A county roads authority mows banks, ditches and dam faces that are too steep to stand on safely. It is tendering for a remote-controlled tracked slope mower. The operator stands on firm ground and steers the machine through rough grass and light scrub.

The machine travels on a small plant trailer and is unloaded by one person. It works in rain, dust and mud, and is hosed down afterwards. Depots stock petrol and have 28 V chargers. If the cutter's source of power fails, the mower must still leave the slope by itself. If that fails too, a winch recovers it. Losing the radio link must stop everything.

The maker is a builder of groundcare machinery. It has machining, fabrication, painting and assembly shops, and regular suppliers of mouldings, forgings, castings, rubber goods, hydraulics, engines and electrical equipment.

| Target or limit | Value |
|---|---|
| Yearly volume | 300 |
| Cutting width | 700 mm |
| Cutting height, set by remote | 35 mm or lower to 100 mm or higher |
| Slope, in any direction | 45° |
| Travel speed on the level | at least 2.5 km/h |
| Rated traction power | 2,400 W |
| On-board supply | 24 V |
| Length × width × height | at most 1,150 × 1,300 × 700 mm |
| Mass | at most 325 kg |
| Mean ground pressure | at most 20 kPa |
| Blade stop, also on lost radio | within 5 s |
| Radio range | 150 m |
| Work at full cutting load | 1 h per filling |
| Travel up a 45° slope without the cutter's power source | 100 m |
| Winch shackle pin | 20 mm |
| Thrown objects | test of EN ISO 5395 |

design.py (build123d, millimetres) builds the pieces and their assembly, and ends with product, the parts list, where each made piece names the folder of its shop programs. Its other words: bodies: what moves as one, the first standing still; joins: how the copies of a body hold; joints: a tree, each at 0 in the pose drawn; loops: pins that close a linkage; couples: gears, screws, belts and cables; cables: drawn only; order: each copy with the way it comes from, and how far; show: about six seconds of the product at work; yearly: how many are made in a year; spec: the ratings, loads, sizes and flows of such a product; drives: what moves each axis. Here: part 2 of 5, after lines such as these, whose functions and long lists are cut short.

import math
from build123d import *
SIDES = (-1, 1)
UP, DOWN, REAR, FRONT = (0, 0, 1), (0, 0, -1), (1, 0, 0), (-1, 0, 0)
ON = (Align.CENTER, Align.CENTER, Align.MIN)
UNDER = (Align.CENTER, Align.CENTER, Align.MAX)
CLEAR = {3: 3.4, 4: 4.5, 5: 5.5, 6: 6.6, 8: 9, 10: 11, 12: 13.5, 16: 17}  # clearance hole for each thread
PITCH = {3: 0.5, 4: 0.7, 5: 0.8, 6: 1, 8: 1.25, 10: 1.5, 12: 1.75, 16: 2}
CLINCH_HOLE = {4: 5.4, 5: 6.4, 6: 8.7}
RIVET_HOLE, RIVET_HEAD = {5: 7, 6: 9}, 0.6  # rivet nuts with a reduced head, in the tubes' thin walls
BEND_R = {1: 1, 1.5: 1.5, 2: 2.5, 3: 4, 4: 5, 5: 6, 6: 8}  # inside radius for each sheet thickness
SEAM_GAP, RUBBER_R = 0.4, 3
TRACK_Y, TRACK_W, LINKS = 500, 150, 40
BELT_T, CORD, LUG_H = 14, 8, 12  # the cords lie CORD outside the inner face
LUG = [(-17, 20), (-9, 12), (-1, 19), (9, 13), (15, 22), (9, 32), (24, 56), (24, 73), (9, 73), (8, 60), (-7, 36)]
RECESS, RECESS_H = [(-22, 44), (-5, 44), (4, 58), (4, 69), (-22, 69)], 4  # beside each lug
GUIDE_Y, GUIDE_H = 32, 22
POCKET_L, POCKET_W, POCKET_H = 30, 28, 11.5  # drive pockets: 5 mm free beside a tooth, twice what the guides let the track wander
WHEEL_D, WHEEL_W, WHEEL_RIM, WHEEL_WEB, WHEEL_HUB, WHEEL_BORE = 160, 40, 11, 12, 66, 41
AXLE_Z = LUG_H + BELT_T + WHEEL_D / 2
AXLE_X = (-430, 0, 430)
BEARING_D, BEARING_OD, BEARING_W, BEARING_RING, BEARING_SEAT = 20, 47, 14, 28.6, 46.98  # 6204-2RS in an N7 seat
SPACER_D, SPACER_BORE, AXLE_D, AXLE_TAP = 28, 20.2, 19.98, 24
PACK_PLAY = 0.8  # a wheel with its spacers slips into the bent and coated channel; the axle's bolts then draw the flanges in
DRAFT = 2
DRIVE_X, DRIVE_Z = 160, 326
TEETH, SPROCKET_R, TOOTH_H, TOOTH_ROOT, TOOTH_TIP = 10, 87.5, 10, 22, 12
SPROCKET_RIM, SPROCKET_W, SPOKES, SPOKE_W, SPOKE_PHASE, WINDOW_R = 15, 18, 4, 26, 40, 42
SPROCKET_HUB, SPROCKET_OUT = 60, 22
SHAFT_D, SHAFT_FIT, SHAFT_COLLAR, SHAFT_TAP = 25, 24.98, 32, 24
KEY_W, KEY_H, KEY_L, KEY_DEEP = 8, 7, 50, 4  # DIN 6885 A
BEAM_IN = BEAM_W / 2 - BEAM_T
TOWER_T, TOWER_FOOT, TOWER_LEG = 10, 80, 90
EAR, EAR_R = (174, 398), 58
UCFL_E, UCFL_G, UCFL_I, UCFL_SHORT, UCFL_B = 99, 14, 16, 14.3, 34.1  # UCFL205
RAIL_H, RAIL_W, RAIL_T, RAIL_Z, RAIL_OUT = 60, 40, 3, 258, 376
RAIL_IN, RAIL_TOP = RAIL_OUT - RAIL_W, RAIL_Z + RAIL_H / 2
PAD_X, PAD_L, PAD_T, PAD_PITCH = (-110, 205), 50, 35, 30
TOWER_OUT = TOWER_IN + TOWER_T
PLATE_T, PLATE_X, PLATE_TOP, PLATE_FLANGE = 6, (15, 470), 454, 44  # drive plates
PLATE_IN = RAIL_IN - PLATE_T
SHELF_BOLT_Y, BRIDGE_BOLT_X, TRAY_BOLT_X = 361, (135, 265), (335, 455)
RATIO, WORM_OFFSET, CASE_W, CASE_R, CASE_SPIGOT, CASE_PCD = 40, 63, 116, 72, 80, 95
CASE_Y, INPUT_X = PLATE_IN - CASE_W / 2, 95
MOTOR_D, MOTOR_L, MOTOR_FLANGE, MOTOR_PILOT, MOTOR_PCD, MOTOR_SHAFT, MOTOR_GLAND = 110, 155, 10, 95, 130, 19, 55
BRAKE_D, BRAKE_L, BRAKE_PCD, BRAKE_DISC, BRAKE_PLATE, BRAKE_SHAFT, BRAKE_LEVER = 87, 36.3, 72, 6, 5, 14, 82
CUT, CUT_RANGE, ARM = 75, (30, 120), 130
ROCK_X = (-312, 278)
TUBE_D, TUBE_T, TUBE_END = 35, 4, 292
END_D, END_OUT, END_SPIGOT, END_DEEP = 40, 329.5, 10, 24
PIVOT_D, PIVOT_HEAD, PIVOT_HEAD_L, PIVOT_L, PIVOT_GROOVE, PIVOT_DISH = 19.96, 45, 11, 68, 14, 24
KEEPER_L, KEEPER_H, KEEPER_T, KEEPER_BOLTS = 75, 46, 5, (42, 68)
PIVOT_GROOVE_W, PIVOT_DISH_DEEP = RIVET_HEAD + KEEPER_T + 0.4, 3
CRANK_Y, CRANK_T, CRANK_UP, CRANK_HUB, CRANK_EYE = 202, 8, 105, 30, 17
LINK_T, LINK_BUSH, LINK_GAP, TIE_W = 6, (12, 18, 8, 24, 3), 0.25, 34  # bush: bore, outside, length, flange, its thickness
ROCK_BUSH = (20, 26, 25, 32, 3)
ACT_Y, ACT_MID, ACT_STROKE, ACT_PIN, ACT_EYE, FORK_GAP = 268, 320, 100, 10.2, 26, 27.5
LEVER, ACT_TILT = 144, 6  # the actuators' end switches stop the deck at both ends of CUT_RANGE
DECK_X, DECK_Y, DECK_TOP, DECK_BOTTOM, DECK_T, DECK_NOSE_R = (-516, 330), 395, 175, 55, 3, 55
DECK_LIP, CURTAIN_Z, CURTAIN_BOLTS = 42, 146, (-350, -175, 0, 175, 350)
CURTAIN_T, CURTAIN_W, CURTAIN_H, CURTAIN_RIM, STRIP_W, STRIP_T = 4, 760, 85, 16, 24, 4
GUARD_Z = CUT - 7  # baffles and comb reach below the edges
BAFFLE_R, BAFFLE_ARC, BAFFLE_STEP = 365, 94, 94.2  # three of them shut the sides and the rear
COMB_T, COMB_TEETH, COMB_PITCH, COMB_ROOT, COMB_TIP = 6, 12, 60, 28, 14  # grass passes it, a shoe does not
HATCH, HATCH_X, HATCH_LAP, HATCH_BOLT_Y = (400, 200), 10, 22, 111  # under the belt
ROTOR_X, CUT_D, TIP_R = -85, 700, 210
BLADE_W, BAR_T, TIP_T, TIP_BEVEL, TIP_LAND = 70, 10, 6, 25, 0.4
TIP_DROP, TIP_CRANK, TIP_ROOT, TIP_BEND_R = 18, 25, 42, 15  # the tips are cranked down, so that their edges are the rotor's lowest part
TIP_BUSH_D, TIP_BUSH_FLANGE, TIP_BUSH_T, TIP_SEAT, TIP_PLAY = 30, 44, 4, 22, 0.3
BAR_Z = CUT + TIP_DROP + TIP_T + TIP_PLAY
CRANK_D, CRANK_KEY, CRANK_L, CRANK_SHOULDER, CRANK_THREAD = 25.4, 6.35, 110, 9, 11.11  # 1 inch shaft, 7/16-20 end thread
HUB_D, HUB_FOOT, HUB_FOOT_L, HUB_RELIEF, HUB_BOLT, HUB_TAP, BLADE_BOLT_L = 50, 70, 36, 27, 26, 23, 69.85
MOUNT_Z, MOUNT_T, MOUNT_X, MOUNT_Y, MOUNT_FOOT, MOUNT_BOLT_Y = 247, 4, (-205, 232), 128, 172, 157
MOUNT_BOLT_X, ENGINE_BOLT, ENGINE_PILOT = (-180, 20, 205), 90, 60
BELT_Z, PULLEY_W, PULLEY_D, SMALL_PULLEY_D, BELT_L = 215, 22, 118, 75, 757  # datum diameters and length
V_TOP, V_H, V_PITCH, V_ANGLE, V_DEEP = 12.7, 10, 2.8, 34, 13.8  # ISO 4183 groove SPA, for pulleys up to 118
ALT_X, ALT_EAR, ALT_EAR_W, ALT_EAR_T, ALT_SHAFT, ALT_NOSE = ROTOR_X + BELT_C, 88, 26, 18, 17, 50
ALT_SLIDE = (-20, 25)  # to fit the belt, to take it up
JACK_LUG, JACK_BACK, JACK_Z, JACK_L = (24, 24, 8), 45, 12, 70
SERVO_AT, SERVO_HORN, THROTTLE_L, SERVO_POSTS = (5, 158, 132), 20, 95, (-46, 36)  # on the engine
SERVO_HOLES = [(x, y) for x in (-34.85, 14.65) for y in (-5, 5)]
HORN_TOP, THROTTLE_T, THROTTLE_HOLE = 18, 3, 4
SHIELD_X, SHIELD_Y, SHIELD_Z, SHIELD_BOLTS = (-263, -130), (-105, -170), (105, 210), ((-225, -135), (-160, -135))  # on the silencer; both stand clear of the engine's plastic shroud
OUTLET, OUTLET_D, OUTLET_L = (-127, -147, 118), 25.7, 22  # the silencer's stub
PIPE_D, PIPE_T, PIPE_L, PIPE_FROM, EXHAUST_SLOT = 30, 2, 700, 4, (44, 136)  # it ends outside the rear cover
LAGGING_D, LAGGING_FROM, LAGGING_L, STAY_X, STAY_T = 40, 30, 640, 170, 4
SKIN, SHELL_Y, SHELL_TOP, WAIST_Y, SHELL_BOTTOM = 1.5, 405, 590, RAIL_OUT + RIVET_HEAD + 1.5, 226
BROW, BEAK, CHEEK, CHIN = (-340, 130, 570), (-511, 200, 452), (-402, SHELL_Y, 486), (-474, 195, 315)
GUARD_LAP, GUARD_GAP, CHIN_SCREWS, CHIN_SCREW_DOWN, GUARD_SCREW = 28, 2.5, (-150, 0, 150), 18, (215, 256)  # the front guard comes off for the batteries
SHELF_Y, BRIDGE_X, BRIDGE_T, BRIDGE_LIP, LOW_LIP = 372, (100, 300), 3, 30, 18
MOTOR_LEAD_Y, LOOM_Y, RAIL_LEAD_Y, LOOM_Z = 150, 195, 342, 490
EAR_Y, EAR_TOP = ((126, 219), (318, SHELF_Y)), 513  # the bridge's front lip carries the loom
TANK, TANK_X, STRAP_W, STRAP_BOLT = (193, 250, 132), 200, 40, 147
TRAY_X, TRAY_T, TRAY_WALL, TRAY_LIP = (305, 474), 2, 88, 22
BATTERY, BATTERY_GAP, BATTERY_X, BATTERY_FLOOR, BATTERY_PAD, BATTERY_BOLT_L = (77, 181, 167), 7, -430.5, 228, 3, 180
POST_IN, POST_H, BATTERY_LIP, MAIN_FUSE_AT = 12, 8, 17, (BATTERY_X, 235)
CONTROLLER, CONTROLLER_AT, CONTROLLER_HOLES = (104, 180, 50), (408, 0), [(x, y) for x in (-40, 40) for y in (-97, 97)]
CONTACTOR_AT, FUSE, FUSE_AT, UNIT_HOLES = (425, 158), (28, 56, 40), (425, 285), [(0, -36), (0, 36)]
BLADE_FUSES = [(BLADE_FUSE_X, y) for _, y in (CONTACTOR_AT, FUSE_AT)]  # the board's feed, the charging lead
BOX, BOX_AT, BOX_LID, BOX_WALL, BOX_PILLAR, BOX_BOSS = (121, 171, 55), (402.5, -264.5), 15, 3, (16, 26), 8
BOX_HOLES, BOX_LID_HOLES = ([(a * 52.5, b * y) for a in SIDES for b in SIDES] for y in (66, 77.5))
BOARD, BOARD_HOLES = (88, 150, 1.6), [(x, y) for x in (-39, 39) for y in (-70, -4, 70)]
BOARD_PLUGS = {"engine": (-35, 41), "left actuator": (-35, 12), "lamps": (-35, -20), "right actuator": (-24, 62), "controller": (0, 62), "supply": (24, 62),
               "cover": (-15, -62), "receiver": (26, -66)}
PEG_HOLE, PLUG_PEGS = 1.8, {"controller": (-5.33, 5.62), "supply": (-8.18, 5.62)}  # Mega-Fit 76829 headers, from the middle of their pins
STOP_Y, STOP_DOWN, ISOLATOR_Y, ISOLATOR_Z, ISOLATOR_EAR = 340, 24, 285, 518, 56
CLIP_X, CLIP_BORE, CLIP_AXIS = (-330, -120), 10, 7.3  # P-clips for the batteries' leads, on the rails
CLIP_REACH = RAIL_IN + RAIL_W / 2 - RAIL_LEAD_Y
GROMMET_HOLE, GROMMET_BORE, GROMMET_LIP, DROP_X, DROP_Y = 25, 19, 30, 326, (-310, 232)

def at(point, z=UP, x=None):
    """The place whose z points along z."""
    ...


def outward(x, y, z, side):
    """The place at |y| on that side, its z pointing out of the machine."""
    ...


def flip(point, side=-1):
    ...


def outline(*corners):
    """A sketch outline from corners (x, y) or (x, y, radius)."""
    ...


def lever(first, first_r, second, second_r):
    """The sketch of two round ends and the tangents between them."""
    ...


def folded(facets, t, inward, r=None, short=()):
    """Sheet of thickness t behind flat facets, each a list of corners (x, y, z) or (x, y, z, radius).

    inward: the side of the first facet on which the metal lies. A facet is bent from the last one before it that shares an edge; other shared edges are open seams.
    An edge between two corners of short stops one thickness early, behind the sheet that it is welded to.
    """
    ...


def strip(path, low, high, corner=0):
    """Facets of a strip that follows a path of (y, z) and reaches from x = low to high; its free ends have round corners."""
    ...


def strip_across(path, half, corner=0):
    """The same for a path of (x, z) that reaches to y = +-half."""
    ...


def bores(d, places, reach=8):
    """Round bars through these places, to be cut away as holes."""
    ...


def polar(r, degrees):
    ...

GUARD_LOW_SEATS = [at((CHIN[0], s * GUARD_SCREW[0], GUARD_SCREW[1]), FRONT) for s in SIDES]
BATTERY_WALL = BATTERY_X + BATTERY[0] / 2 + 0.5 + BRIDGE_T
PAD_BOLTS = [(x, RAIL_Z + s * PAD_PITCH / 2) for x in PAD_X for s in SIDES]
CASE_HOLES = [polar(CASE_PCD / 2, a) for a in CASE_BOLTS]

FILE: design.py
def make_tower():
    """Joins beam and frame and carries the sprocket's bearing; its round top keeps the track off the shell."""
    (front, rear), half = PAD_X, TOWER_LEG / 2
    with BuildPart() as tower:
        with BuildSketch():
            add(outline((front - half, TOWER_FOOT, 6), (front + half, TOWER_FOOT, 6), (front + half + 25, 205, 30),
                        (rear - half - 25, 205, 30), (rear - half, TOWER_FOOT, 6),
                        (rear + half + 60, TOWER_FOOT, 20), (rear + half + 110, 215, 30), (rear + half, 330, 40), (EAR[0] + EAR_R - 6, EAR[1]),
                        (EAR[0] - EAR_R + 6, EAR[1]), (front - half, RAIL_TOP + 2, 16)))
            with Locations(EAR):
                Circle(EAR_R)
            add(outline((-50, 245, 12), (75, 245, 12), (75, 340, 12), (-50, 290, 12)), mode=Mode.SUBTRACT)
            with Locations(PAD_BOLTS):
                Circle(CLEAR[12] / 2, mode=Mode.SUBTRACT)
            with Locations((DRIVE_X, DRIVE_Z)):
                Circle(SHAFT_COLLAR / 2 + 3, mode=Mode.SUBTRACT)
                with GridLocations(UCFL_E, 0, 2, 1):
                    Circle(CLEAR[12] / 2, mode=Mode.SUBTRACT)
        extrude(amount=TOWER_T)
    return tower.part


def wheel_section(bore, stock=0):
    """Half the wheel's section from the bore outward, drafted from its middle plane; hub faces and tread are cast with stock and turned."""
    half, lean, rim = WHEEL_W / 2, math.tan(math.radians(DRAFT)), WHEEL_D / 2
    tread = [(rim + stock - half * lean, half, 1), (rim + stock, 0)] if stock else [(rim - 1.5, half), (rim, half - 1.5)]
    upper = [(WHEEL_HUB / 2 - (half + stock) * lean, half + stock), (WHEEL_HUB / 2, WHEEL_WEB / 2, 4), (rim - WHEEL_RIM - 1, WHEEL_WEB / 2, 4),
             (rim - WHEEL_RIM, half, 1.5), *tread]
    return outline(*bore, *upper, *[(c[0], -c[1], *c[2:]) for c in reversed(upper) if c[1]])


def wheel_blank(stock):
    with BuildPart() as blank:
        with BuildSketch(Plane.XZ):
            add(wheel_section([(0, -WHEEL_W / 2 - stock), (0, WHEEL_W / 2 + stock)], stock))
        revolve(axis=Axis.Z)
    return blank.part


def make_wheel():
    half, seat = WHEEL_W / 2, BEARING_SEAT / 2
    upper = [(WHEEL_BORE / 2, half - BEARING_W), (seat, half - BEARING_W), (seat, half - 0.8), (seat + 0.8, half)]
    with BuildPart() as wheel:
        with BuildSketch(Plane.XZ):
            add(wheel_section([(r, -z) for r, z in reversed(upper)] + upper))
        revolve(axis=Axis.Z)
    return wheel.part


def ring(bore, outside, length, edge=0):
    with BuildPart() as part:
        Cylinder(outside / 2, length, align=ON)
        Hole(bore / 2)
        if edge:
            chamfer(part.edges().filter_by(GeomType.CIRCLE), edge)
    return part.part


MIDDLE_SPACER_L, SIDE_SPACER_L = WHEEL_W - 2 * BEARING_W, BEAM_IN - WHEEL_W / 2 - PACK_PLAY / 2
AXLE_L = WHEEL_W + 2 * SIDE_SPACER_L - 0.4  # shorter than the pack, so that the bolts clamp spacers and inner rings


def make_middle_spacer():
    return ring(SPACER_BORE, SPACER_D, MIDDLE_SPACER_L, 0.4)


def make_side_spacer():
    return ring(SPACER_BORE, SPACER_D, SIDE_SPACER_L, 0.4)


def tapped_hole(d, deep):
    """A blind tapped hole down from z = 0: thread, then the tap drill and its point."""
    core, run_out = (d - PITCH[d]) / 2, 3 * PITCH[d]
    with BuildPart() as hole:
        with BuildSketch(Plane.XZ):
            add(outline((0, 0), (d / 2, 0), (d / 2, -deep), (core, -deep), (core, -deep - run_out), (0, -deep - run_out - core * math.tan(math.radians(20)))))
        revolve(axis=Axis.Z)
    return hole.part


def make_axle():
    with BuildPart() as axle:
        Cylinder(AXLE_D / 2, AXLE_L)
        chamfer(axle.edges().filter_by(GeomType.CIRCLE), 0.8)
        for way in (UP, DOWN):
            add(at(Vector(way) * AXLE_L / 2, way) * tapped_hole(12, AXLE_TAP), mode=Mode.SUBTRACT)
    return axle.part


BEARING_END = TOWER_OUT + UCFL_I - UCFL_SHORT  # the flange bearing's inner ring, from here outward
SPROCKET_IN = TRACK_Y - BEARING_END - UCFL_B
SHAFT_Y = (PLATE_IN - CASE_W + 16, PLATE_IN + 4, BEARING_END, TRACK_Y + SPROCKET_OUT - 1)  # inner end, collar from and to, outer end
SHAFT_KEYS = (CASE_Y + 20, TRACK_Y - 10)
KEYWAY_TO = SHAFT_D / 2 + KEY_H - KEY_DEEP + 0.3


def sprocket_blank(stock=0):
    """Toothed disc and hub as cast, drafted from the middle plane."""
    hub, lean = SPROCKET_HUB / 2, math.tan(math.radians(DRAFT))
    with BuildSketch() as windows:
        Circle(SPROCKET_R - SPROCKET_RIM)
        Circle(WINDOW_R, mode=Mode.SUBTRACT)
        with PolarLocations(SPROCKET_R / 2, SPOKES, SPOKE_PHASE):
            Rectangle(SPROCKET_R, SPOKE_W, mode=Mode.SUBTRACT)
        fillet(windows.vertices(), 10)
    with BuildPart() as blank:
        with BuildSketch():
            Circle(SPROCKET_R)
            with PolarLocations(SPROCKET_R, TEETH):
                add(outline((-2, -TOOTH_ROOT / 2 - 1), (TOOTH_H, -TOOTH_TIP / 2, 3), (TOOTH_H, TOOTH_TIP / 2, 3), (-2, TOOTH_ROOT / 2 + 1)))
            add(windows.sketch, mode=Mode.SUBTRACT)
        extrude(amount=SPROCKET_W / 2, taper=DRAFT)
        mirror(about=Plane.XY)
        with BuildSketch(Plane.XZ):
            ends = [[(0, way * (reach + stock)), (hub - (reach + stock) * lean, way * (reach + stock)), (hub, way * SPROCKET_W / 2, 4), (hub + 6, way * SPROCKET_W / 2)]
                    for way, reach in ((-1, SPROCKET_IN), (1, SPROCKET_OUT))]
            add(outline(*ends[0], *reversed(ends[1])))
        revolve(axis=Axis.Z)
    return blank.part


def make_sprocket():
    with BuildPart() as sprocket:
        add(sprocket_blank())
        Hole(SHAFT_D / 2)
        chamfer([e for e in sprocket.edges().filter_by(GeomType.CIRCLE) if abs(e.radius - SHAFT_D / 2) < 0.01], 0.8)
        Box(KEYWAY_TO, KEY_W, 4 * SPROCKET_IN, align=(Align.MIN, Align.CENTER, Align.CENTER), mode=Mode.SUBTRACT)
    return sprocket.part


def make_drive_shaft():
    inner, low, high, outer = (y - SHAFT_Y[0] for y in SHAFT_Y)
    r, collar = SHAFT_FIT / 2, SHAFT_COLLAR / 2
    with BuildPart() as shaft:
        with BuildSketch(Plane.XZ):
            add(outline((0, inner), (r - 1, inner), (r, inner + 1), (r, low, 0.6), (collar - 0.5, low), (collar, low + 0.5), (collar, high - 0.5),
                        (collar - 0.5, high), (r, high, 0.6), (r, outer - 1), (r - 1, outer), (0, outer)))
        revolve(axis=Axis.Z)
        add(Pos(0, 0, outer) * tapped_hole(10, SHAFT_TAP), mode=Mode.SUBTRACT)
        with BuildSketch(Plane.YZ.offset(SHAFT_D / 2 - KEY_DEEP)):
            with Locations([(0, y - SHAFT_Y[0]) for y in SHAFT_KEYS]):
                SlotOverall(KEY_L, KEY_W, rotation=90)
        extrude(amount=KEY_DEEP, mode=Mode.SUBTRACT)
    return shaft.part


TRACK_WHEELS = [(Vector(AXLE_X[0], AXLE_Z), WHEEL_D / 2), (Vector(DRIVE_X, DRIVE_Z), SPROCKET_R), (Vector(AXLE_X[2], AXLE_Z), WHEEL_D / 2)]
TRACK_RUNS = [(b - a).normalized().rotate(Axis.Z, math.degrees(math.acos((ra - rb) / (b - a).length)))
              for (a, ra), (b, rb) in zip(TRACK_WHEELS, TRACK_WHEELS[1:] + TRACK_WHEELS[:1])]  # outward normals


def track_line(out):
    """The track's loop, this far outside its inner face, clockwise from where it runs onto the sprocket."""
    edges = []
    for k in (1, 2, 0):
        (centre, r), (following, next_r), before, after = TRACK_WHEELS[k], TRACK_WHEELS[(k + 1) % 3], TRACK_RUNS[k - 1], TRACK_RUNS[k]
        edges += [Edge.make_three_point_arc(*[centre + n.normalized() * (r + out) for n in (before, before + after, after)]),
                  Edge.make_line(centre + after * (r + out), following + after * (next_r + out))]
    return edges


def track_place(link):
    """On the inner face, so many links behind the top of the sprocket: x along the track, z out of it."""
    edges = track_line(CORD)
    length = sum(e.length for e in edges)
    s = (link * length / LINKS + math.radians(TRACK_RUNS[0].get_angle(Vector(0, 1))) * (SPROCKET_R + CORD)) % length
    for edge in edges:
        if s <= edge.length:
            point, way = edge @ (s / edge.length), edge % (s / edge.length)
            return at((point.X, 0, point.Y), (-way.Y, 0, way.X), (way.X, 0, way.Y)) * Pos(0, 0, -CORD)
        s -= edge.length


def make_track():
    def loop(out, width):
        return Solid.extrude(Plane.XZ.offset(-width / 2) * Face(Wire(track_line(out))), Vector(0, -width, 0))

    lugs = [Solid.extrude(Pos(0, 0, BELT_T - 5) * outline(*[(u, s * v) for u, v in LUG]), Vector(0, 0, LUG_H + 5)) for s in SIDES]
    recesses = [Solid.extrude(Pos(0, 0, BELT_T - RECESS_H) * outline(*[(u, s * v) for u, v in RECESS]), Vector(0, 0, 2 * RECESS_H)) for s in SIDES]
    guide = Solid.make_loft([(Pos(0, 0, z) * Rectangle(length, width)).wire() for z, length, width in ((2, 25, 19), (-GUIDE_H, 13, 12))])
    pocket = Solid.make_box(POCKET_L, POCKET_W, POCKET_H + 4, Plane((-POCKET_L / 2, -POCKET_W / 2, -4)))
    with BuildPart() as track:
        add(loop(BELT_T, TRACK_W))
        add(loop(BELT_T + 1.5, 3))  # mould line
        add([track_place(k + s / 2) * lug for k in range(LINKS) for s, lug in enumerate(lugs)])
        add(loop(BELT_T + LUG_H, 2 * TRACK_W), mode=Mode.INTERSECT)
        add(loop(0, 2 * TRACK_W), mode=Mode.SUBTRACT)
        add([track_place(k + 0.5) * Pos(0, s * GUIDE_Y) * guide for k in range(LINKS) for s in SIDES])
        add([track_place(k) * pocket for k in range(LINKS)], mode=Mode.SUBTRACT)
        add([track_place(k + s / 2) * recess for k in range(LINKS) for s, recess in enumerate(recesses)], mode=Mode.SUBTRACT)
    return track.part



END_L = END_OUT - TUBE_END


def make_rock_tube():
    with BuildPart() as tube:
        Cylinder(TUBE_D / 2, 2 * TUBE_END)
        Hole(TUBE_D / 2 - TUBE_T)
    return tube.part


def make_rock_end():
    spigot, seat = TUBE_D / 2 - TUBE_T - 0.1, ROCK_BUSH[1] / 2
    with BuildPart() as end:
        with BuildSketch(Plane.XZ):
            add(outline((ROCK_BUSH[0] / 2 + 0.5, -END_SPIGOT), (spigot - 0.5, -END_SPIGOT), (spigot, 0.5 - END_SPIGOT),
                        (spigot, 0), (END_D / 2, 0), (END_D / 2, END_L - 0.5), (END_D / 2 - 0.5, END_L),
                        (seat + 0.5, END_L), (seat, END_L - 0.5), (seat, END_L - END_DEEP), (ROCK_BUSH[0] / 2 + 0.5, END_L - END_DEEP)))
        revolve(axis=Axis.Z)
    return end.part


def make_bell_crank():
    with BuildPart() as crank:
        with BuildSketch():
            for end in ((ARM, 0), (0, CRANK_UP)):
                add(lever((0, 0), CRANK_HUB, end, CRANK_EYE))
            Circle(TUBE_D / 2 + 0.15, mode=Mode.SUBTRACT)
            with Locations((ARM, 0), (0, CRANK_UP)):
                Circle(10 / 2, mode=Mode.SUBTRACT)
        extrude(amount=CRANK_T)
    return crank.part


def make_lift_lever():
    with BuildPart() as arm:
        with BuildSketch():
            add(lever((0, 0), CRANK_HUB, (0, LEVER), 15))
            Circle(TUBE_D / 2 + 0.15, mode=Mode.SUBTRACT)
            with Locations((0, LEVER)):
                Circle(ACT_PIN / 2 + 0.05, mode=Mode.SUBTRACT)
        extrude(amount=LINK_T)
    return arm.part


def make_tie_bar():
    span = ROCK_X[1] - ROCK_X[0]
    with BuildPart() as bar:
        with BuildSketch():
            SlotCenterToCenter(span, TIE_W)
            with GridLocations(span, 0, 2, 1):
                Circle(LINK_BUSH[1] / 2, mode=Mode.SUBTRACT)
        extrude(amount=LINK_T)
    return bar.part


def make_pivot_pin():
    """z = 0 is the rail's outer face; the keeper lies in the groove."""
    r, head, groove = PIVOT_D / 2, PIVOT_HEAD / 2, PIVOT_GROOVE_W
    with BuildPart() as pin:
        with BuildSketch(Plane.XZ):
            add(outline((0, -PIVOT_L), (r - 1, -PIVOT_L), (r, 1 - PIVOT_L), (r, 0), (PIVOT_GROOVE / 2, 0), (PIVOT_GROOVE / 2, groove), (head, groove),
                        (head, PIVOT_HEAD_L - 1), (head - 1, PIVOT_HEAD_L), (PIVOT_DISH / 2, PIVOT_HEAD_L),
                        (PIVOT_DISH / 2, PIVOT_HEAD_L - PIVOT_DISH_DEEP), (0, PIVOT_HEAD_L - PIVOT_DISH_DEEP)))
        revolve(axis=Axis.Z)
    return pin.part


def make_keeper():
    with BuildPart() as keeper:
        with BuildSketch():
            with Locations((PIVOT_GROOVE / 2 + 0.2 + KEEPER_L / 2, 0)):
                RectangleRounded(KEEPER_L, KEEPER_H, 3)
            with Locations([(x, 0) for x in KEEPER_BOLTS]):
                Circle(CLEAR[6] / 2, mode=Mode.SUBTRACT)
        extrude(amount=KEEPER_T)
    return keeper.part


# ---------------------------------------------------------------- deck and rotor

CURTAIN_X = (DECK_X[0] + DECK_T + COMB_T, DECK_X[1] - DECK_T)
CURTAIN_SEATS = [at((x, y, CURTAIN_Z), way) for x, way in zip(DECK_X, (FRONT, REAR)) for y in CURTAIN_BOLTS]
CURTAIN_GRIPS = [DECK_T + comb + CURTAIN_T + STRIP_T for comb in (COMB_T, 0) for _ in CURTAIN_BOLTS]
MOUNT_HOLES = [(x, s * MOUNT_BOLT_Y) for x in MOUNT_BOLT_X for s in SIDES]
HATCH_HOLES = [(x, s * HATCH_BOLT_Y) for x in MOUNT_BOLT_X for s in SIDES]
ENGINE_HOLES = [(a * ENGINE_BOLT, b * ENGINE_BOLT) for a in SIDES for b in SIDES]


def make_deck():
    (front, rear), lip_y, lip_z = DECK_X, DECK_Y - 8, DECK_TOP - DECK_LIP
    facets = [[(x, y, DECK_TOP) for x, y in ((front, -DECK_Y), (rear, -DECK_Y), (rear, DECK_Y), (front, DECK_Y))]]
    facets += [[(x, -lip_y, DECK_TOP), (x, lip_y, DECK_TOP), (x, lip_y, lip_z, 3), (x, -lip_y, lip_z, 3)] for x in DECK_X]
    facets += [[(front, s * DECK_Y, DECK_TOP), (rear, s * DECK_Y, DECK_TOP), (rear, s * DECK_Y, DECK_BOTTOM, 25),
                (front, s * DECK_Y, DECK_BOTTOM, DECK_NOSE_R)] for s in SIDES]
    with BuildPart() as deck:
        add(folded(facets, DECK_T, DOWN))
        with BuildSketch(Plane.XY.offset(DECK_TOP)):
            with Locations((HATCH_X, 0)):
                RectangleRounded(*HATCH, 12)
            with Locations(MOUNT_HOLES):
                Circle(CLEAR[8] / 2)
            with Locations(HATCH_HOLES):
                Circle(CLINCH_HOLE[6] / 2)
        extrude(amount=-DECK_T, mode=Mode.SUBTRACT)
        add(bores(CLEAR[6], CURTAIN_SEATS), mode=Mode.SUBTRACT)
    return deck.part


def make_belt_cover():
    """With the rotor off it comes away downward, and the belt can be changed."""
    with BuildPart() as cover:
        with BuildSketch():
            with Locations((HATCH_X, 0)):
                RectangleRounded(HATCH[0] + 2 * HATCH_LAP, HATCH[1] + 2 * HATCH_LAP, 12)
            with Locations((ROTOR_X, 0)):
                Circle(HUB_D / 2 + 3, mode=Mode.SUBTRACT)
            with Locations(HATCH_HOLES):
                Circle(CLEAR[6] / 2, mode=Mode.SUBTRACT)
        extrude(amount=DECK_T)
    return cover.part


BAFFLE_H = DECK_TOP - DECK_T - GUARD_Z


def make_baffle():
    with BuildPart() as baffle:
        with BuildSketch(Plane.XZ):
            with Locations((BAFFLE_R, 0)):
                Rectangle(DECK_T, BAFFLE_H, align=(Align.MIN, Align.MAX))
        revolve(axis=Axis.Z, revolution_arc=BAFFLE_ARC)
    return baffle.part


def make_comb():
    """The foot guard, behind the front lip and ahead of the curtain; the origin lies on the line of their screws."""
    root, tip = DECK_TOP - DECK_LIP - CURTAIN_Z, GUARD_Z - CURTAIN_Z
    with BuildPart() as comb:
        with BuildSketch():
            with Locations((0, root)):
                RectangleRounded(CURTAIN_W, DECK_LIP - DECK_T - BEND_R[DECK_T] - 1, 3, align=(Align.CENTER, Align.MIN))
            with GridLocations(COMB_PITCH, 0, COMB_TEETH, 1):
                add(outline((-COMB_ROOT / 2, root), (-COMB_TIP / 2, tip, 5), (COMB_TIP / 2, tip, 5), (COMB_ROOT / 2, root)))
            with Locations([(y, 0) for y in CURTAIN_BOLTS]):
                Circle(CLEAR[6] / 2, mode=Mode.SUBTRACT)
        extrude(amount=COMB_T)
    return comb.part


def make_deck_rib():
    """Stiffens the deck and carries both of its lift eyes; it dips under the rear rock shaft."""
    (front, rear), edge, eye, lip = (x + ARM for x in ROCK_X), DECK_X[1], 19, DECK_TOP - DECK_LIP
    with BuildPart() as rib:
        with BuildSketch():
            add(outline((front - 70, DECK_TOP), (edge, DECK_TOP), (edge, lip), (edge + 30, lip, 10), (rear + eye, RAIL_Z - 22, 15),
                        (rear + eye, RAIL_Z + eye, 17), (rear - 16, RAIL_Z + eye, 17), (ROCK_X[1] + 40, DECK_TOP + 17, 25),
                        (ROCK_X[1] - 46, DECK_TOP + 17, 25), (ROCK_X[1] - 76, DECK_TOP + 26, 25), (front + 65, DECK_TOP + 26, 20),
                        (front + eye - 2, RAIL_Z + eye, 17), (front - eye + 2, RAIL_Z + eye, 17), (front - 70, DECK_TOP + 10)))
            with Locations((front, RAIL_Z), (rear, RAIL_Z)):
                Circle(LINK_BUSH[1] / 2, mode=Mode.SUBTRACT)
        extrude(amount=LINK_T)
    return rib.part


def make_curtain():
    with BuildPart() as curtain:
        with BuildSketch():
            with Locations((0, CURTAIN_RIM)):
                RectangleRounded(CURTAIN_W, CURTAIN_H + CURTAIN_RIM, RUBBER_R, align=(Align.CENTER, Align.MAX))
            with Locations([(y, 0) for y in CURTAIN_BOLTS]):
                Circle(CLEAR[6] / 2, mode=Mode.SUBTRACT)
        extrude(amount=CURTAIN_T)
    return curtain.part


def make_curtain_strip():
    with BuildPart() as bar:
        with BuildSketch():
            RectangleRounded(CURTAIN_W, STRIP_W, 3)
            with Locations([(y, 0) for y in CURTAIN_BOLTS]):
                Circle(CLEAR[6] / 2, mode=Mode.SUBTRACT)
        extrude(amount=STRIP_T)
    return bar.part


def make_engine_mount():
    half = [(MOUNT_FOOT, DECK_TOP), (MOUNT_Y - MOUNT_T, DECK_TOP), (MOUNT_Y - MOUNT_T, MOUNT_Z - MOUNT_T)]
    guard = [(MOUNT_Y - 14, MOUNT_Z - MOUNT_T), (MOUNT_Y - 14, DECK_TOP + 5, 4)]  # a flap at each end shuts the belt in
    flaps = [[(x, *p) for p in guard + [(-p[0], *p[1:]) for p in reversed(guard)]] for x in MOUNT_X]
    with BuildPart() as mount:
        add(folded(strip(half + [(-y, z) for y, z in reversed(half)], *MOUNT_X, 5) + flaps, MOUNT_T, UP))
        with BuildSketch(Plane.XY.offset(MOUNT_Z)):
            with Locations((ROTOR_X, 0)):
                Circle(ENGINE_PILOT / 2 + 0.2)
                with Locations(ENGINE_HOLES):
                    Circle(CLEAR[8] / 2)
            with Locations((ALT_X + sum(ALT_SLIDE) / 2, 0)):  # the alternator slides back to tension the belt
                SlotCenterToCenter(ALT_SLIDE[1] - ALT_SLIDE[0], ALT_NOSE + 1)
                with GridLocations(0, 2 * ALT_EAR, 1, 2):
                    SlotCenterToCenter(ALT_SLIDE[1] - ALT_SLIDE[0] + CLEAR[8], CLEAR[8])
        extrude(amount=-MOUNT_T, mode=Mode.SUBTRACT)
        add(bores(CLEAR[8], [at((*p, DECK_TOP)) for p in MOUNT_HOLES]), mode=Mode.SUBTRACT)
    return mount.part


def make_jack_lug():
    """Its screw pushes an ear of the alternator; screws and clamp nuts are turned from above, with the rotor on."""
    with BuildPart() as lug:
        with BuildSketch():
            half, top = JACK_LUG[0] / 2, JACK_LUG[1] - JACK_Z
            add(outline((-half, -JACK_Z), (half, -JACK_Z), (half, top, 6), (-half, top, 6)))
            Circle(8 / 2, mode=Mode.SUBTRACT)
        extrude(amount=JACK_LUG[2])
    return lug.part


def make_pipe_stay():
    """Stands on the mount's foot, against its side; the lagged tail pipe slides in its eye as it warms."""
    foot, wall, eye = DECK_TOP + MOUNT_T, -MOUNT_Y, (OUTLET[1], MOUNT_Z + OUTLET[2])
    with BuildPart() as stay:
        with BuildSketch():
            add(outline((2 - MOUNT_FOOT, foot), (wall - 7, foot), (wall, foot + 7), (wall, eye[1]), (2 - MOUNT_FOOT, eye[1])))
            with Locations(eye):
                Circle(LAGGING_D / 2 + 7)
                Circle(LAGGING_D / 2 + 0.1, mode=Mode.SUBTRACT)
        extrude(amount=STAY_T)
    return stay.part


V_MOUTH = V_TOP / 2
V_FLOOR = V_MOUTH - V_DEEP * math.tan(math.radians(V_ANGLE / 2))
PULLEY_HUB_TOP = MOUNT_Z - CRANK_SHOULDER - BELT_Z
CRANK_BORE, ALT_BORE = CRANK_D + 0.03, ALT_SHAFT + 0.03
CRANK_KEYWAY, ALT_KEY, ALT_KEYWAY = CRANK_D / 2 + 3, 5, ALT_SHAFT / 2 + 2.3


def pulley(pitch_d, bore, hub, key, key_to):
    rim, half = pitch_d / 2 + V_PITCH, PULLEY_W / 2
    with BuildPart() as wheel:
        with BuildSketch(Plane.XZ):
            add(outline((bore / 2 + 0.5, -half), (rim, -half), (rim, -V_MOUTH), (rim - V_DEEP, -V_FLOOR),
                        (rim - V_DEEP, V_FLOOR), (rim, V_MOUTH), (rim, half), (hub / 2, half, 0.8),
                        (hub / 2, PULLEY_HUB_TOP), (bore / 2 + 0.5, PULLEY_HUB_TOP), (bore / 2, PULLEY_HUB_TOP - 0.5), (bore / 2, 0.5 - half)))
        revolve(axis=Axis.Z)
        Box(key_to, key, 4 * PULLEY_HUB_TOP, align=(Align.MIN, Align.CENTER, Align.CENTER), mode=Mode.SUBTRACT)
    return wheel.part


def make_engine_pulley():
    return pulley(PULLEY_D, CRANK_BORE, HUB_D, CRANK_KEY, CRANK_KEYWAY)


def make_alternator_pulley():
    return pulley(SMALL_PULLEY_D, ALT_BORE, HUB_D - 14, ALT_KEY, ALT_KEYWAY)


HUB_L = BELT_Z - PULLEY_W / 2 - BAR_Z - BAR_T
HUB_FIT_L = 70


def make_rotor_hub():
    bore, relief = CRANK_BORE / 2, HUB_RELIEF / 2
    with BuildPart() as hub:
        with BuildSketch(Plane.XZ):
            add(outline((relief, 0), (HUB_FOOT / 2 - 1, 0), (HUB_FOOT / 2, 1), (HUB_FOOT / 2, HUB_FOOT_L),
                        (HUB_D / 2, HUB_FOOT_L + 10), (HUB_D / 2, HUB_L - 1), (HUB_D / 2 - 1, HUB_L),
                        (bore + 0.8, HUB_L), (bore, HUB_L - 0.8), (bore, HUB_L - HUB_FIT_L), (relief, HUB_L - HUB_FIT_L)))
        revolve(axis=Axis.Z)
        Box(CRANK_KEYWAY, CRANK_KEY, 3 * HUB_L, align=(Align.MIN, Align.CENTER, Align.CENTER), mode=Mode.SUBTRACT)
        for side in SIDES:
            add(at((0, side * HUB_BOLT, 0), DOWN) * tapped_hole(10, HUB_TAP), mode=Mode.SUBTRACT)
    return hub.part


def make_blade_bar():
    with BuildPart() as bar:
        with BuildSketch():
            SlotCenterToCenter(2 * TIP_R, BLADE_W, rotation=90)
            Circle(11.5 / 2, mode=Mode.SUBTRACT)
            with GridLocations(0, 2 * HUB_BOLT, 1, 2):
                Circle(10.5 / 2, mode=Mode.SUBTRACT)
            with GridLocations(0, 2 * TIP_R, 1, 2):
                Circle(TIP_SEAT / 2, mode=Mode.SUBTRACT)
        extrude(amount=BAR_T)
    return bar.part


TIP_L = math.sqrt((CUT_D / 2) ** 2 - (BLADE_W / 2) ** 2) - TIP_R  # its corners sweep the cutting circle
TIP_EDGE = BLADE_W / 2
TIP_KNEE = TIP_ROOT + TIP_DROP / math.tan(math.radians(TIP_CRANK))
BEVEL_FROM = TIP_KNEE + 6


def swing_tip_blank():
    """z = 0 is the plane of the cut; the pivot is the z axis."""
    root, slope, knife = strip_across([(-TIP_EDGE, TIP_DROP), (TIP_ROOT, TIP_DROP), (TIP_KNEE, 0), (TIP_L, 0)], TIP_EDGE, TIP_EDGE - 5)
    with BuildPart() as tip:
        add(folded([root, slope, [corner[:3] for corner in knife]], TIP_T, UP, r=TIP_BEND_R))
        add(bores(TIP_BUSH_D + TIP_PLAY, [Pos(0, 0, TIP_DROP)]), mode=Mode.SUBTRACT)
    return tip.part


def make_swing_tip():
    """The rotor turns clockwise seen from above; the leading edge is ground."""
    with BuildPart() as tip:
        add(swing_tip_blank())
        with BuildSketch(Plane.YZ.offset(BEVEL_FROM)):
            add(outline((-TIP_EDGE, TIP_LAND), (-TIP_EDGE + TIP_T / math.tan(math.radians(TIP_BEVEL)), TIP_T + TIP_LAND), (-TIP_EDGE, TIP_T + TIP_LAND)))
        extrude(amount=TIP_L, mode=Mode.SUBTRACT)
    return tip.part


TIP_BUSH_L, TIP_BUSH_BORE, TIP_SPIGOT_L = TIP_T + 2 * TIP_PLAY, 16.25, BAR_T - 0.5


def make_tip_bush():
    """Its spigot sits in the bar and takes the tip's pull; the bolt only clamps."""
    with BuildPart() as bush:
        Cylinder(TIP_BUSH_FLANGE / 2, TIP_BUSH_T, align=UNDER)
        Cylinder(TIP_BUSH_D / 2, TIP_BUSH_L, align=ON)
        Cylinder(TIP_SEAT / 2 - 0.05, TIP_BUSH_L + TIP_SPIGOT_L, align=ON)
        chamfer(bush.edges().group_by(Axis.Z)[-1], 0.4)
        fillet(bush.edges().filter_by(GeomType.CIRCLE).filter_by_position(Axis.Z, 0, 0).sort_by(SortBy.RADIUS)[0], 0.5)
        Hole(TIP_BUSH_BORE / 2)
    return bush.part


SERVO_PLATE_T = 4


def make_servo_plate():
    with BuildPart() as plate:
        with BuildSketch():
            with Locations((sum(SERVO_POSTS) / 2, 0)):
                RectangleRounded(SERVO_POSTS[1] - SERVO_POSTS[0] + 16, 30, 3)
            with Locations((-10.1, 0)):
                RectangleRounded(41, 20.6, 1, mode=Mode.SUBTRACT)
            with Locations(SERVO_HOLES):
                Circle(4 / 2, mode=Mode.SUBTRACT)
            with Locations([(x, 0) for x in SERVO_POSTS]):
                Circle(CLEAR[5] / 2, mode=Mode.SUBTRACT)
        extrude(amount=-SERVO_PLATE_T)
    return plate.part


def make_throttle_link():
    with BuildPart() as link:
        with BuildSketch():
            SlotCenterToCenter(THROTTLE_L, 11)
            with GridLocations(THROTTLE_L, 0, 2, 1):
                Circle(THROTTLE_HOLE / 2, mode=Mode.SUBTRACT)
        extrude(amount=THROTTLE_T)
    return link.part


def make_tail_pipe():
    return ring(PIPE_D - 2 * PIPE_T, PIPE_D, PIPE_L)


def make_heat_shield():
    """Over the silencer; its front flap shades the batteries."""
    (inner, outer), (low, top), front = SHIELD_Y, SHIELD_Z, SHIELD_X[0]
    roof, leg = strip([(inner, top), (outer, top), (outer, low)], *SHIELD_X, 4)
    flap = [(front, inner, top), (front, outer + 4, top), (front, outer + 4, low, 4), (front, inner, low, 4)]
    with BuildPart() as shield:
        add(folded([[corner[:3] for corner in roof], leg, flap], SKIN, UP))
        add(bores(CLEAR[6], [at((*p, top)) for p in SHIELD_BOLTS]), mode=Mode.SUBTRACT)
    return shield.part


# ---------------------------------------------------------------- bridge, trays and straps

BRIDGE_TOP, TRAY_TOP = PLATE_TOP + BRIDGE_T, PLATE_TOP + TRAY_T
TANK_TOP = BRIDGE_TOP + TANK[2]
BATTERY_Z = BATTERY_FLOOR + BRIDGE_T + BATTERY_PAD
BATTERY_TOP, BATTERY_END = BATTERY_Z + BATTERY[2], BATTERY[1] + BATTERY_GAP / 2
UNITS = [(CONTROLLER_AT, CONTROLLER_HOLES), (BOX_AT, BOX_HOLES)] + [(p, UNIT_HOLES) for p in (CONTACTOR_AT, FUSE_AT, *BLADE_FUSES)]
UNIT_SEATS = [at((a + x, b + y, TRAY_TOP)) for (a, b), holes in UNITS for x, y in holes]

MAIN_FUSE = Pos(*MAIN_FUSE_AT, BATTERY_FLOOR + BRIDGE_T)
MAIN_FUSE_SEATS = [MAIN_FUSE * Pos(*p) for p in UNIT_HOLES]
FLOOR_GROMMETS = [at((DROP_X, y, TRAY_TOP)) for y in DROP_Y]
EAR_GROMMETS = [at((BRIDGE_X[0] + BRIDGE_T, s * y, LOOM_Z), REAR) for y in (MOTOR_LEAD_Y, LOOM_Y, RAIL_LEAD_Y) for s in SIDES]
ISOLATOR_SEAT = at((TRAY_X[0], ISOLATOR_Y, ISOLATOR_Z), FRONT)  # under the lid
STRAP_SEATS = [at((TANK_X, s * STRAP_BOLT, BRIDGE_TOP)) for s in SIDES]


def make_bridge():
    """Ties the drive plates together and carries the tank."""
    (front, rear), lip = BRIDGE_X, PLATE_TOP + BRIDGE_LIP
    ears = [corner for inner, outer in EAR_Y[::-1] for corner in ((outer, lip, 4), (outer, EAR_TOP, 8), (inner, EAR_TOP, 8), (inner, lip, 4))]
    eared = [(front, *corner) for corner in [(SHELF_Y, PLATE_TOP, 0), *ears[1:]]]
    floor, rear_lip = strip_across([(front, PLATE_TOP), (rear, PLATE_TOP), (rear, PLATE_TOP + LOW_LIP)], SHELF_Y, 4)
    with BuildPart() as bridge:
        add(folded([[corner[:3] for corner in floor], rear_lip, eared + [flip(p) for p in reversed(eared)]], BRIDGE_T, UP))
        add(bores(CLEAR[6], [at((x, s * SHELF_BOLT_Y, PLATE_TOP)) for x in BRIDGE_BOLT_X for s in SIDES]), mode=Mode.SUBTRACT)
        add(bores(CLINCH_HOLE[6], STRAP_SEATS) + bores(GROMMET_HOLE, EAR_GROMMETS), mode=Mode.SUBTRACT)
    return bridge.part


def make_tank_strap():
    half = [(STRAP_BOLT + 12, BRIDGE_TOP), (TANK[1] / 2 + 0.5, BRIDGE_TOP), (TANK[1] / 2 + 0.5, TANK_TOP)]
    with BuildPart() as strap:
        add(folded(strip(half + [(-y, z) for y, z in reversed(half)], -STRAP_W / 2, STRAP_W / 2, 4), SKIN, UP))
        add(bores(CLEAR[6], [at((0, s * STRAP_BOLT, BRIDGE_TOP)) for s in SIDES]), mode=Mode.SUBTRACT)
    return strap.part


def make_battery_tray():
    """With the front guard off, strap and bolt come out between its lips and the batteries over them. Its ears carry the guard."""
    front, lip, (screw_y, screw_z) = CHIN[0] + SKIN, BATTERY_FLOOR + BATTERY_LIP, GUARD_SCREW
    left, right = -screw_y - 18, MAIN_FUSE_AT[1] + 47
    floor, wall = ([(x, y, z) for y, x, z, _ in facet] for facet in strip([(front, BATTERY_FLOOR), (BATTERY_WALL, BATTERY_FLOOR), (BATTERY_WALL, RAIL_TOP - 6)], left, right))
    eared = [(7, BATTERY_FLOOR, 0), (7, lip, 3), (screw_y - 18, lip, 3), (screw_y - 18, screw_z + 14, 6), (screw_y + 18, screw_z + 14, 6), (screw_y + 18, BATTERY_FLOOR, 0)]
    with BuildPart() as tray:
        add(folded([floor, wall] + [[flip((front, *corner), s) for corner in eared] for s in SIDES], BRIDGE_T, UP))
        add(bores(CLINCH_HOLE[6], [at((BATTERY_X, 0, BATTERY_FLOOR))]) + bores(CLINCH_HOLE[5], GUARD_LOW_SEATS) + bores(CLINCH_HOLE[4], MAIN_FUSE_SEATS), mode=Mode.SUBTRACT)
    return tray.part


def make_battery_pad():
    with BuildPart() as pad:
        with BuildSketch():
            RectangleRounded(BATTERY[0] - 8, BATTERY[1] - 4, RUBBER_R)
        extrude(amount=BATTERY_PAD)
    return pad.part


def make_battery_strap():
    half = [(BATTERY_END + 0.5, -28), (BATTERY_END + 0.5, 0)]
    with BuildPart() as strap:
        add(folded(strip(half + [(-y, z) for y, z in reversed(half)], -14, 14, 4), BRIDGE_T, (0, 1, 0)))
        add(bores(CLEAR[6], [Location()]), mode=Mode.SUBTRACT)
    return strap.part


def make_electrics_tray():
    """Its front part is a trough for the leads that cross the machine."""
    (front, rear), lip, top = TRAY_X, PLATE_TOP + LOW_LIP, PLATE_TOP + TRAY_WALL
    inner, outer = ISOLATOR_Y - ISOLATOR_EAR / 2, ISOLATOR_Y + ISOLATOR_EAR / 2
    floor, rear_lip = strip_across([(front, PLATE_TOP), (rear, PLATE_TOP), (rear, PLATE_TOP + TRAY_LIP)], SHELF_Y, 4)
    eared = [(-SHELF_Y, PLATE_TOP, 0), (-SHELF_Y, lip, 4), (inner, lip, 4), (inner, top, 8), (outer, top, 8), (outer, lip, 4), (SHELF_Y, lip, 4), (SHELF_Y, PLATE_TOP, 0)]
    with BuildPart() as tray:
        add(folded([[corner[:3] for corner in floor], rear_lip, [(front, *corner) for corner in eared]], TRAY_T, UP))
        add(bores(CLEAR[6], [at((x, s * SHELF_BOLT_Y, PLATE_TOP)) for x in TRAY_BOLT_X for s in SIDES]) + bores(CLINCH_HOLE[4], UNIT_SEATS), mode=Mode.SUBTRACT)
        add(bores(GROMMET_HOLE, FLOOR_GROMMETS) + bores(22.3, [ISOLATOR_SEAT]), mode=Mode.SUBTRACT)
    return tray.part


def make_relay_board():
    with BuildPart() as board:
        with BuildSketch():
            RectangleRounded(*BOARD[:2], 3)
            with Locations(BOARD_HOLES):
                Circle(3.2 / 2, mode=Mode.SUBTRACT)
            with Locations([Vector(BOARD_PLUGS[name]) + peg for name, peg in PLUG_PEGS.items()]):
                Circle(PEG_HOLE / 2, mode=Mode.SUBTRACT)
        extrude(amount=BOARD[2])
    return board.part


# ---------------------------------------------------------------- standard parts; origin on the face that bears on the work

HEXAGON = {4: 7, 5: 8, 6: 10, 8: 13, 10: 16, 12: 18, 16: 24}  # across flats
FLANGE_HEAD = {6: (10, 6.6, 14.2), 8: (13, 8.1, 18), 10: (15, 9.2, 22.3), 12: (16, 11.5, 26.6)}  # DIN 6921: flats, height, flange
SHOULDER = {4: (7, 3, 3, 4), 6: (10, 4.5, 5, 9.5), 10: (16, 7, 8, 13), 12: (18, 9, 10, 16)}  # ISO 7379: head, its height, thread, its length
CLIP_LEGS, WEDGE_WASHER = 1.6, (10.7, 16.6, 2)


def hexagon(flats, height):
    with BuildPart() as prism:
        with BuildSketch():
            RegularPolygon(flats / 2, 6, major_radius=False)
        extrude(amount=height)
    return prism.part


def make_hex_bolt(d, length, flats=None):
    with BuildPart() as bolt:
        add(hexagon(flats or HEXAGON[d], 0.625 * d))
        Cylinder(d / 2, length, align=UNDER)
    return bolt.part


def make_flange_bolt(d, length):
    flats, height, flange = FLANGE_HEAD[d]
    with BuildPart() as bolt:
        add(hexagon(flats, height))
        Cylinder(flange / 2, 0.15 * d, align=ON)
        Cylinder(d / 2, length, align=UNDER)
    return bolt.part


def make_dog_screw(d, length, dog):
    with BuildPart() as screw:
        add(hexagon(16, 0.75 * d))
        Cylinder(d / 2, length - dog[1], align=UNDER)
        Cylinder(dog[0] / 2, length, align=UNDER)
    return screw.part


def make_carriage_bolt(d, length):
    with BuildPart() as bolt:
        Cylinder(1.1 * d, 0.6 * d, align=ON)
        fillet(bolt.edges().group_by(Axis.Z)[-1], 0.5 * d)
        Box(d, d, 3, align=UNDER)
        Cylinder(d / 2, length, align=UNDER)
    return bolt.part


def make_button_screw(d, length):
    with BuildPart() as screw:
        with BuildSketch(Plane.XZ):
            add(outline((0, -length), (d / 2, -length), (d / 2, 0), (0.95 * d, 0), (0.8 * d, 0.45 * d, 0.4 * d), (0.38 * d, 0.55 * d), (0, 0.55 * d)))
        revolve(axis=Axis.Z)
        add(Pos(0, 0, 0.15 * d) * hexagon(0.6 * d, d), mode=Mode.SUBTRACT)
    return screw.part


def make_cap_screw(d, length):
    with BuildPart() as screw:
        Cylinder({3: 5.5, 4: 7, 5: 8.5, 6: 10, 8: 13, 10: 16}[d] / 2, d, align=ON)
        Cylinder(d / 2, length, align=UNDER)
        add(Pos(0, 0, d / 2) * hexagon(0.8 * d, d), mode=Mode.SUBTRACT)
    return screw.part


def make_shoulder_screw(d, length):
    head, height, thread, thread_l = SHOULDER[d]
    with BuildPart() as screw:
        Cylinder(head / 2, height, align=ON)
        Cylinder(d / 2 - 0.02, length, align=UNDER)
        Cylinder(thread / 2, length + thread_l, align=UNDER)
        add(Pos(0, 0, height / 2) * hexagon(d / 2, d), mode=Mode.SUBTRACT)
    return screw.part


def make_nut(d, height):
    with BuildPart() as nut:
        add(hexagon(HEXAGON[d], height))
        Hole(d / 2)
    return nut.part


def make_lock_nut(d):
    with BuildPart() as nut:
        add(hexagon(HEXAGON[d], 0.85 * d))
        Cylinder(0.46 * HEXAGON[d], 1.2 * d, align=ON)
        Hole(d / 2)
    return nut.part


def make_clinch_nut(d):
    with BuildPart() as nut:
        Cylinder({4: 7.9, 5: 8.7, 6: 11}[d] / 2, 4 if d > 5 else 2, align=ON)
        Cylinder(CLINCH_HOLE[d] / 2, 0.9, align=UNDER)
        Hole(d / 2)
    return nut.part


RIVET_NUT = {5: (12.5, 5.5, 5.6), 6: (14.5, 6.5, 7.2)}  # length, thread at its far end, bore of the neck


def make_rivet_nut(d):
    """Drawn before it is set; its neck then folds to a collar behind the wall"""
    length, thread_l, neck = RIVET_NUT[d]
    with BuildPart() as nut:
        Cylinder(RIVET_HOLE[d] / 2 + 0.45, RIVET_HEAD, align=ON)
        Cylinder(RIVET_HOLE[d] / 2, length - RIVET_HEAD, align=UNDER)
        Hole(d / 2)
        with Locations((0, 0, RIVET_HEAD - length + thread_l)):
            Cylinder(neck / 2, length, align=ON, mode=Mode.SUBTRACT)
    return nut.part


def make_p_clip():
    """The origin is its screw; the cable runs along y, at -x."""
    with BuildPart() as clip:
        with BuildSketch():
            add(outline((-CLIP_REACH, -6), (6, -6, 5), (6, 6, 5), (-CLIP_REACH, 6)))
            Circle(5.3 / 2, mode=Mode.SUBTRACT)
        extrude(amount=CLIP_LEGS)
        with Locations(at((-CLIP_REACH, 0, CLIP_AXIS), (0, 1, 0))):
            Cylinder(CLIP_AXIS + 0.3, 14.4)
            Hole(CLIP_BORE / 2 + 0.05, 14.4)
    return clip.part


def make_stud(d, length):
    with BuildPart() as stud:
        Cylinder(d / 2, length, align=ON)
    return stud.part


def make_bush(bore, outside, length, flange, flange_t):
    with BuildPart() as bush:
        Cylinder(flange / 2, flange_t, align=ON)
        Cylinder(outside / 2, length - flange_t, align=UNDER)
        Hole(bore / 2 + 0.01)
    return bush.part


def make_key(width, height, length):
    """Along z, its underside on x = 0."""
    with BuildPart() as key:
        with BuildSketch(Plane.YZ):
            SlotOverall(length, width, rotation=90)
        extrude(amount=height)
    return key.part


def make_grommet(sheet):
    lip_d, lip_t = GROMMET_LIP, 2
    with BuildPart() as grommet:
        with Locations((0, 0, lip_t / 2), (0, 0, -sheet - lip_t / 2)):
            Cylinder(lip_d / 2, lip_t)
        fillet(grommet.edges(), 0.4 * lip_t)
        Cylinder(GROMMET_HOLE / 2, sheet, align=UNDER)
        Hole(GROMMET_BORE / 2, lip_d)
        fillet(grommet.edges().filter_by(GeomType.CIRCLE).filter_by(lambda e: abs(e.radius - GROMMET_BORE / 2) < 0.01), 0.2 * lip_t)
    return grommet.part


def keyed_bar(d, low, high, key, key_low, key_high, key_to):
    """A shaft, or the bore for it, with its key on +x."""
    with BuildPart() as bar:
        with Locations((0, 0, low)):
            Cylinder(d / 2, high - low, align=ON)
        with Locations((0, 0, key_low)):
            Box(key_to, key, key_high - key_low, align=(Align.MIN, Align.CENTER, Align.MIN))
    return bar.part



REDUCER_BEARING, REDUCER_SEAL = (45, 75, 16), (44.4, 65, 8)  # 6009 and its lip seal
REDUCER_BEARING_Y, WORM_D, WORM_WHEEL_D = 30, 23, 102
MOTOR_HOLES = [polar(MOTOR_PCD / 2, a) for a in (45, 135, 225, 315)]
BRAKE_HOLES = [polar(BRAKE_PCD / 2, a) for a in (0, 120, 240)]
WORM_AXIS = at((0, 0, WORM_OFFSET), REAR, UP)
INBOARD = Vector(polar(1, 45))  # on motor and brake: the side of the gland and of the release lever
QUILL_D, QUILL_L = 30, 48


def make_reducer_case():
    """The output's axis is y; the worm lies above it, along x."""
    with BuildPart() as case:
        with BuildSketch(Plane.XZ):
            add(outline((-CASE_R, -CASE_R, 25), (CASE_R, -CASE_R, 25), (CASE_R, WORM_OFFSET + 39, 12), (-CASE_R, WORM_OFFSET + 39, 12)))
        extrude(amount=42, both=True)
        with Locations(at((0, 0, 0), (0, 1, 0))):
            Cylinder(58, CASE_W)
            Cylinder(CASE_SPIGOT / 2, CASE_W + 6)
        with Locations(WORM_AXIS):
            Cylinder(36, INPUT_X, align=ON)
        with BuildSketch(Plane(WORM_AXIS).offset(INPUT_X)):
            RectangleRounded(MOTOR_D, MOTOR_D, 8)
            with Locations(MOTOR_HOLES):
                Circle(8 / 2, mode=Mode.SUBTRACT)
        extrude(amount=-12)
        with Locations((-30, 0, WORM_OFFSET + 39)):
            Cylinder(7, 9, align=ON)  # breather
        with Locations(at((0, 0, 0), (0, 1, 0))):
            Cylinder(62, 2 * REDUCER_BEARING_Y, mode=Mode.SUBTRACT)  # oil bath
            Cylinder(REDUCER_BEARING[1] / 2, 2 * (REDUCER_BEARING_Y + REDUCER_BEARING[2]), mode=Mode.SUBTRACT)
            Cylinder(REDUCER_SEAL[1] / 2, 2 * CASE_W, mode=Mode.SUBTRACT)
        with Locations(WORM_AXIS):
            Cylinder(26, 90, mode=Mode.SUBTRACT)
            with Locations((0, 0, -66)):
                Cylinder(WORM_D / 2 + 0.05, 200, align=ON, mode=Mode.SUBTRACT)
            with Locations((0, 0, INPUT_X)):
                Cylinder(QUILL_D / 2 + 0.5, QUILL_L + 4, align=UNDER, mode=Mode.SUBTRACT)
                Cylinder(MOTOR_PILOT / 2, 4, align=UNDER, mode=Mode.SUBTRACT)  # the motor's pilot
        add(bores(8, [outward(x, CASE_W / 2, z, s) for x, z in CASE_HOLES for s in SIDES], 18), mode=Mode.SUBTRACT)
    return case.part


def make_worm_wheel():
    with BuildPart() as wheel:
        Cylinder(REDUCER_BEARING[0] / 2 - 0.05, CASE_W)
        Cylinder(27, 2 * REDUCER_BEARING_Y - 0.4)
        Cylinder(WORM_WHEEL_D / 2, 26)
        add(keyed_bar(SHAFT_D + 0.02, -CASE_W, CASE_W, KEY_W, -CASE_W, CASE_W, KEYWAY_TO), mode=Mode.SUBTRACT)
    return wheel.part


def make_worm():
    with BuildPart() as worm:
        with Locations((0, 0, -65)):
            Cylinder(WORM_D / 2, INPUT_X + 60, align=ON)
        with Locations((0, 0, -39.9), (0, 0, 39.9)):
            Cylinder(20, 10)  # its bearings
        with Locations((0, 0, INPUT_X - QUILL_L)):
            Cylinder(QUILL_D / 2, QUILL_L - 5, align=ON)
        add(keyed_bar(MOTOR_SHAFT + 0.02, INPUT_X - 42, INPUT_X, 6, INPUT_X - 42, INPUT_X, MOTOR_SHAFT / 2 + 2.8), mode=Mode.SUBTRACT)
    return worm.part


def make_motor_stator():
    """z runs from the flange to the brake."""
    with BuildPart() as motor:
        Cylinder(MOTOR_D / 2, MOTOR_L, align=ON)
        Cylinder(MOTOR_PILOT / 2 - 0.02, 3, align=UNDER)
        with BuildSketch():
            RectangleRounded(MOTOR_D, MOTOR_D, 8)
            with Locations(MOTOR_HOLES):
                Circle(CLEAR[8] / 2, mode=Mode.SUBTRACT)
        extrude(amount=MOTOR_FLANGE)
        with Locations(at(INBOARD * (MOTOR_D / 2 - 4) + (0, 0, MOTOR_GLAND), INBOARD)):
            Cylinder(13, 7, align=ON)  # cable gland
        with Locations((0, 0, 18)):
            Cylinder(30.5, MOTOR_L - 36, align=ON, mode=Mode.SUBTRACT)
        Hole(MOTOR_SHAFT / 2 + 0.05)
        add(bores(4, [Pos(*p, MOTOR_L) for p in BRAKE_HOLES], 13), mode=Mode.SUBTRACT)
    return motor.part


def make_motor_rotor():
    with BuildPart() as rotor:
        add(keyed_bar(MOTOR_SHAFT, -40, MOTOR_L - 0.5, 6, -37, -8, MOTOR_SHAFT / 2 + 2.5))
        add(keyed_bar(BRAKE_SHAFT, 20, MOTOR_L + 20, 5, MOTOR_L + 2, MOTOR_L + 18, BRAKE_SHAFT / 2 + 2))
        with Locations((0, 0, 18.2)):
            Cylinder(30, MOTOR_L - 36.4, align=ON)
    return rotor.part


def make_brake_body():
    low = BRAKE_DISC + 0.2
    with BuildPart() as brake:
        with Locations((0, 0, low)):
            Cylinder(BRAKE_D / 2, BRAKE_L - low, align=ON)
        with Locations(BRAKE_HOLES):
            Cylinder(4, low, align=ON)
            Hole(4.3 / 2, BRAKE_L)
        Hole(12.5, BRAKE_L)
        with Locations((0, 0, low + BRAKE_PLATE)):  # the armature plate's edge
            Torus(BRAKE_D / 2, 0.6, mode=Mode.SUBTRACT)
        with Locations(at(INBOARD * (BRAKE_D / 2 - 2) + (0, 0, BRAKE_L - 8), INBOARD)):  # hand release, reached under the lid; drawn applied
            Cylinder(3, BRAKE_LEVER - BRAKE_D / 2, align=ON)
            with Locations((0, 0, BRAKE_LEVER - BRAKE_D / 2)):
                Cylinder(5.5, 14, align=UNDER)
    return brake.part
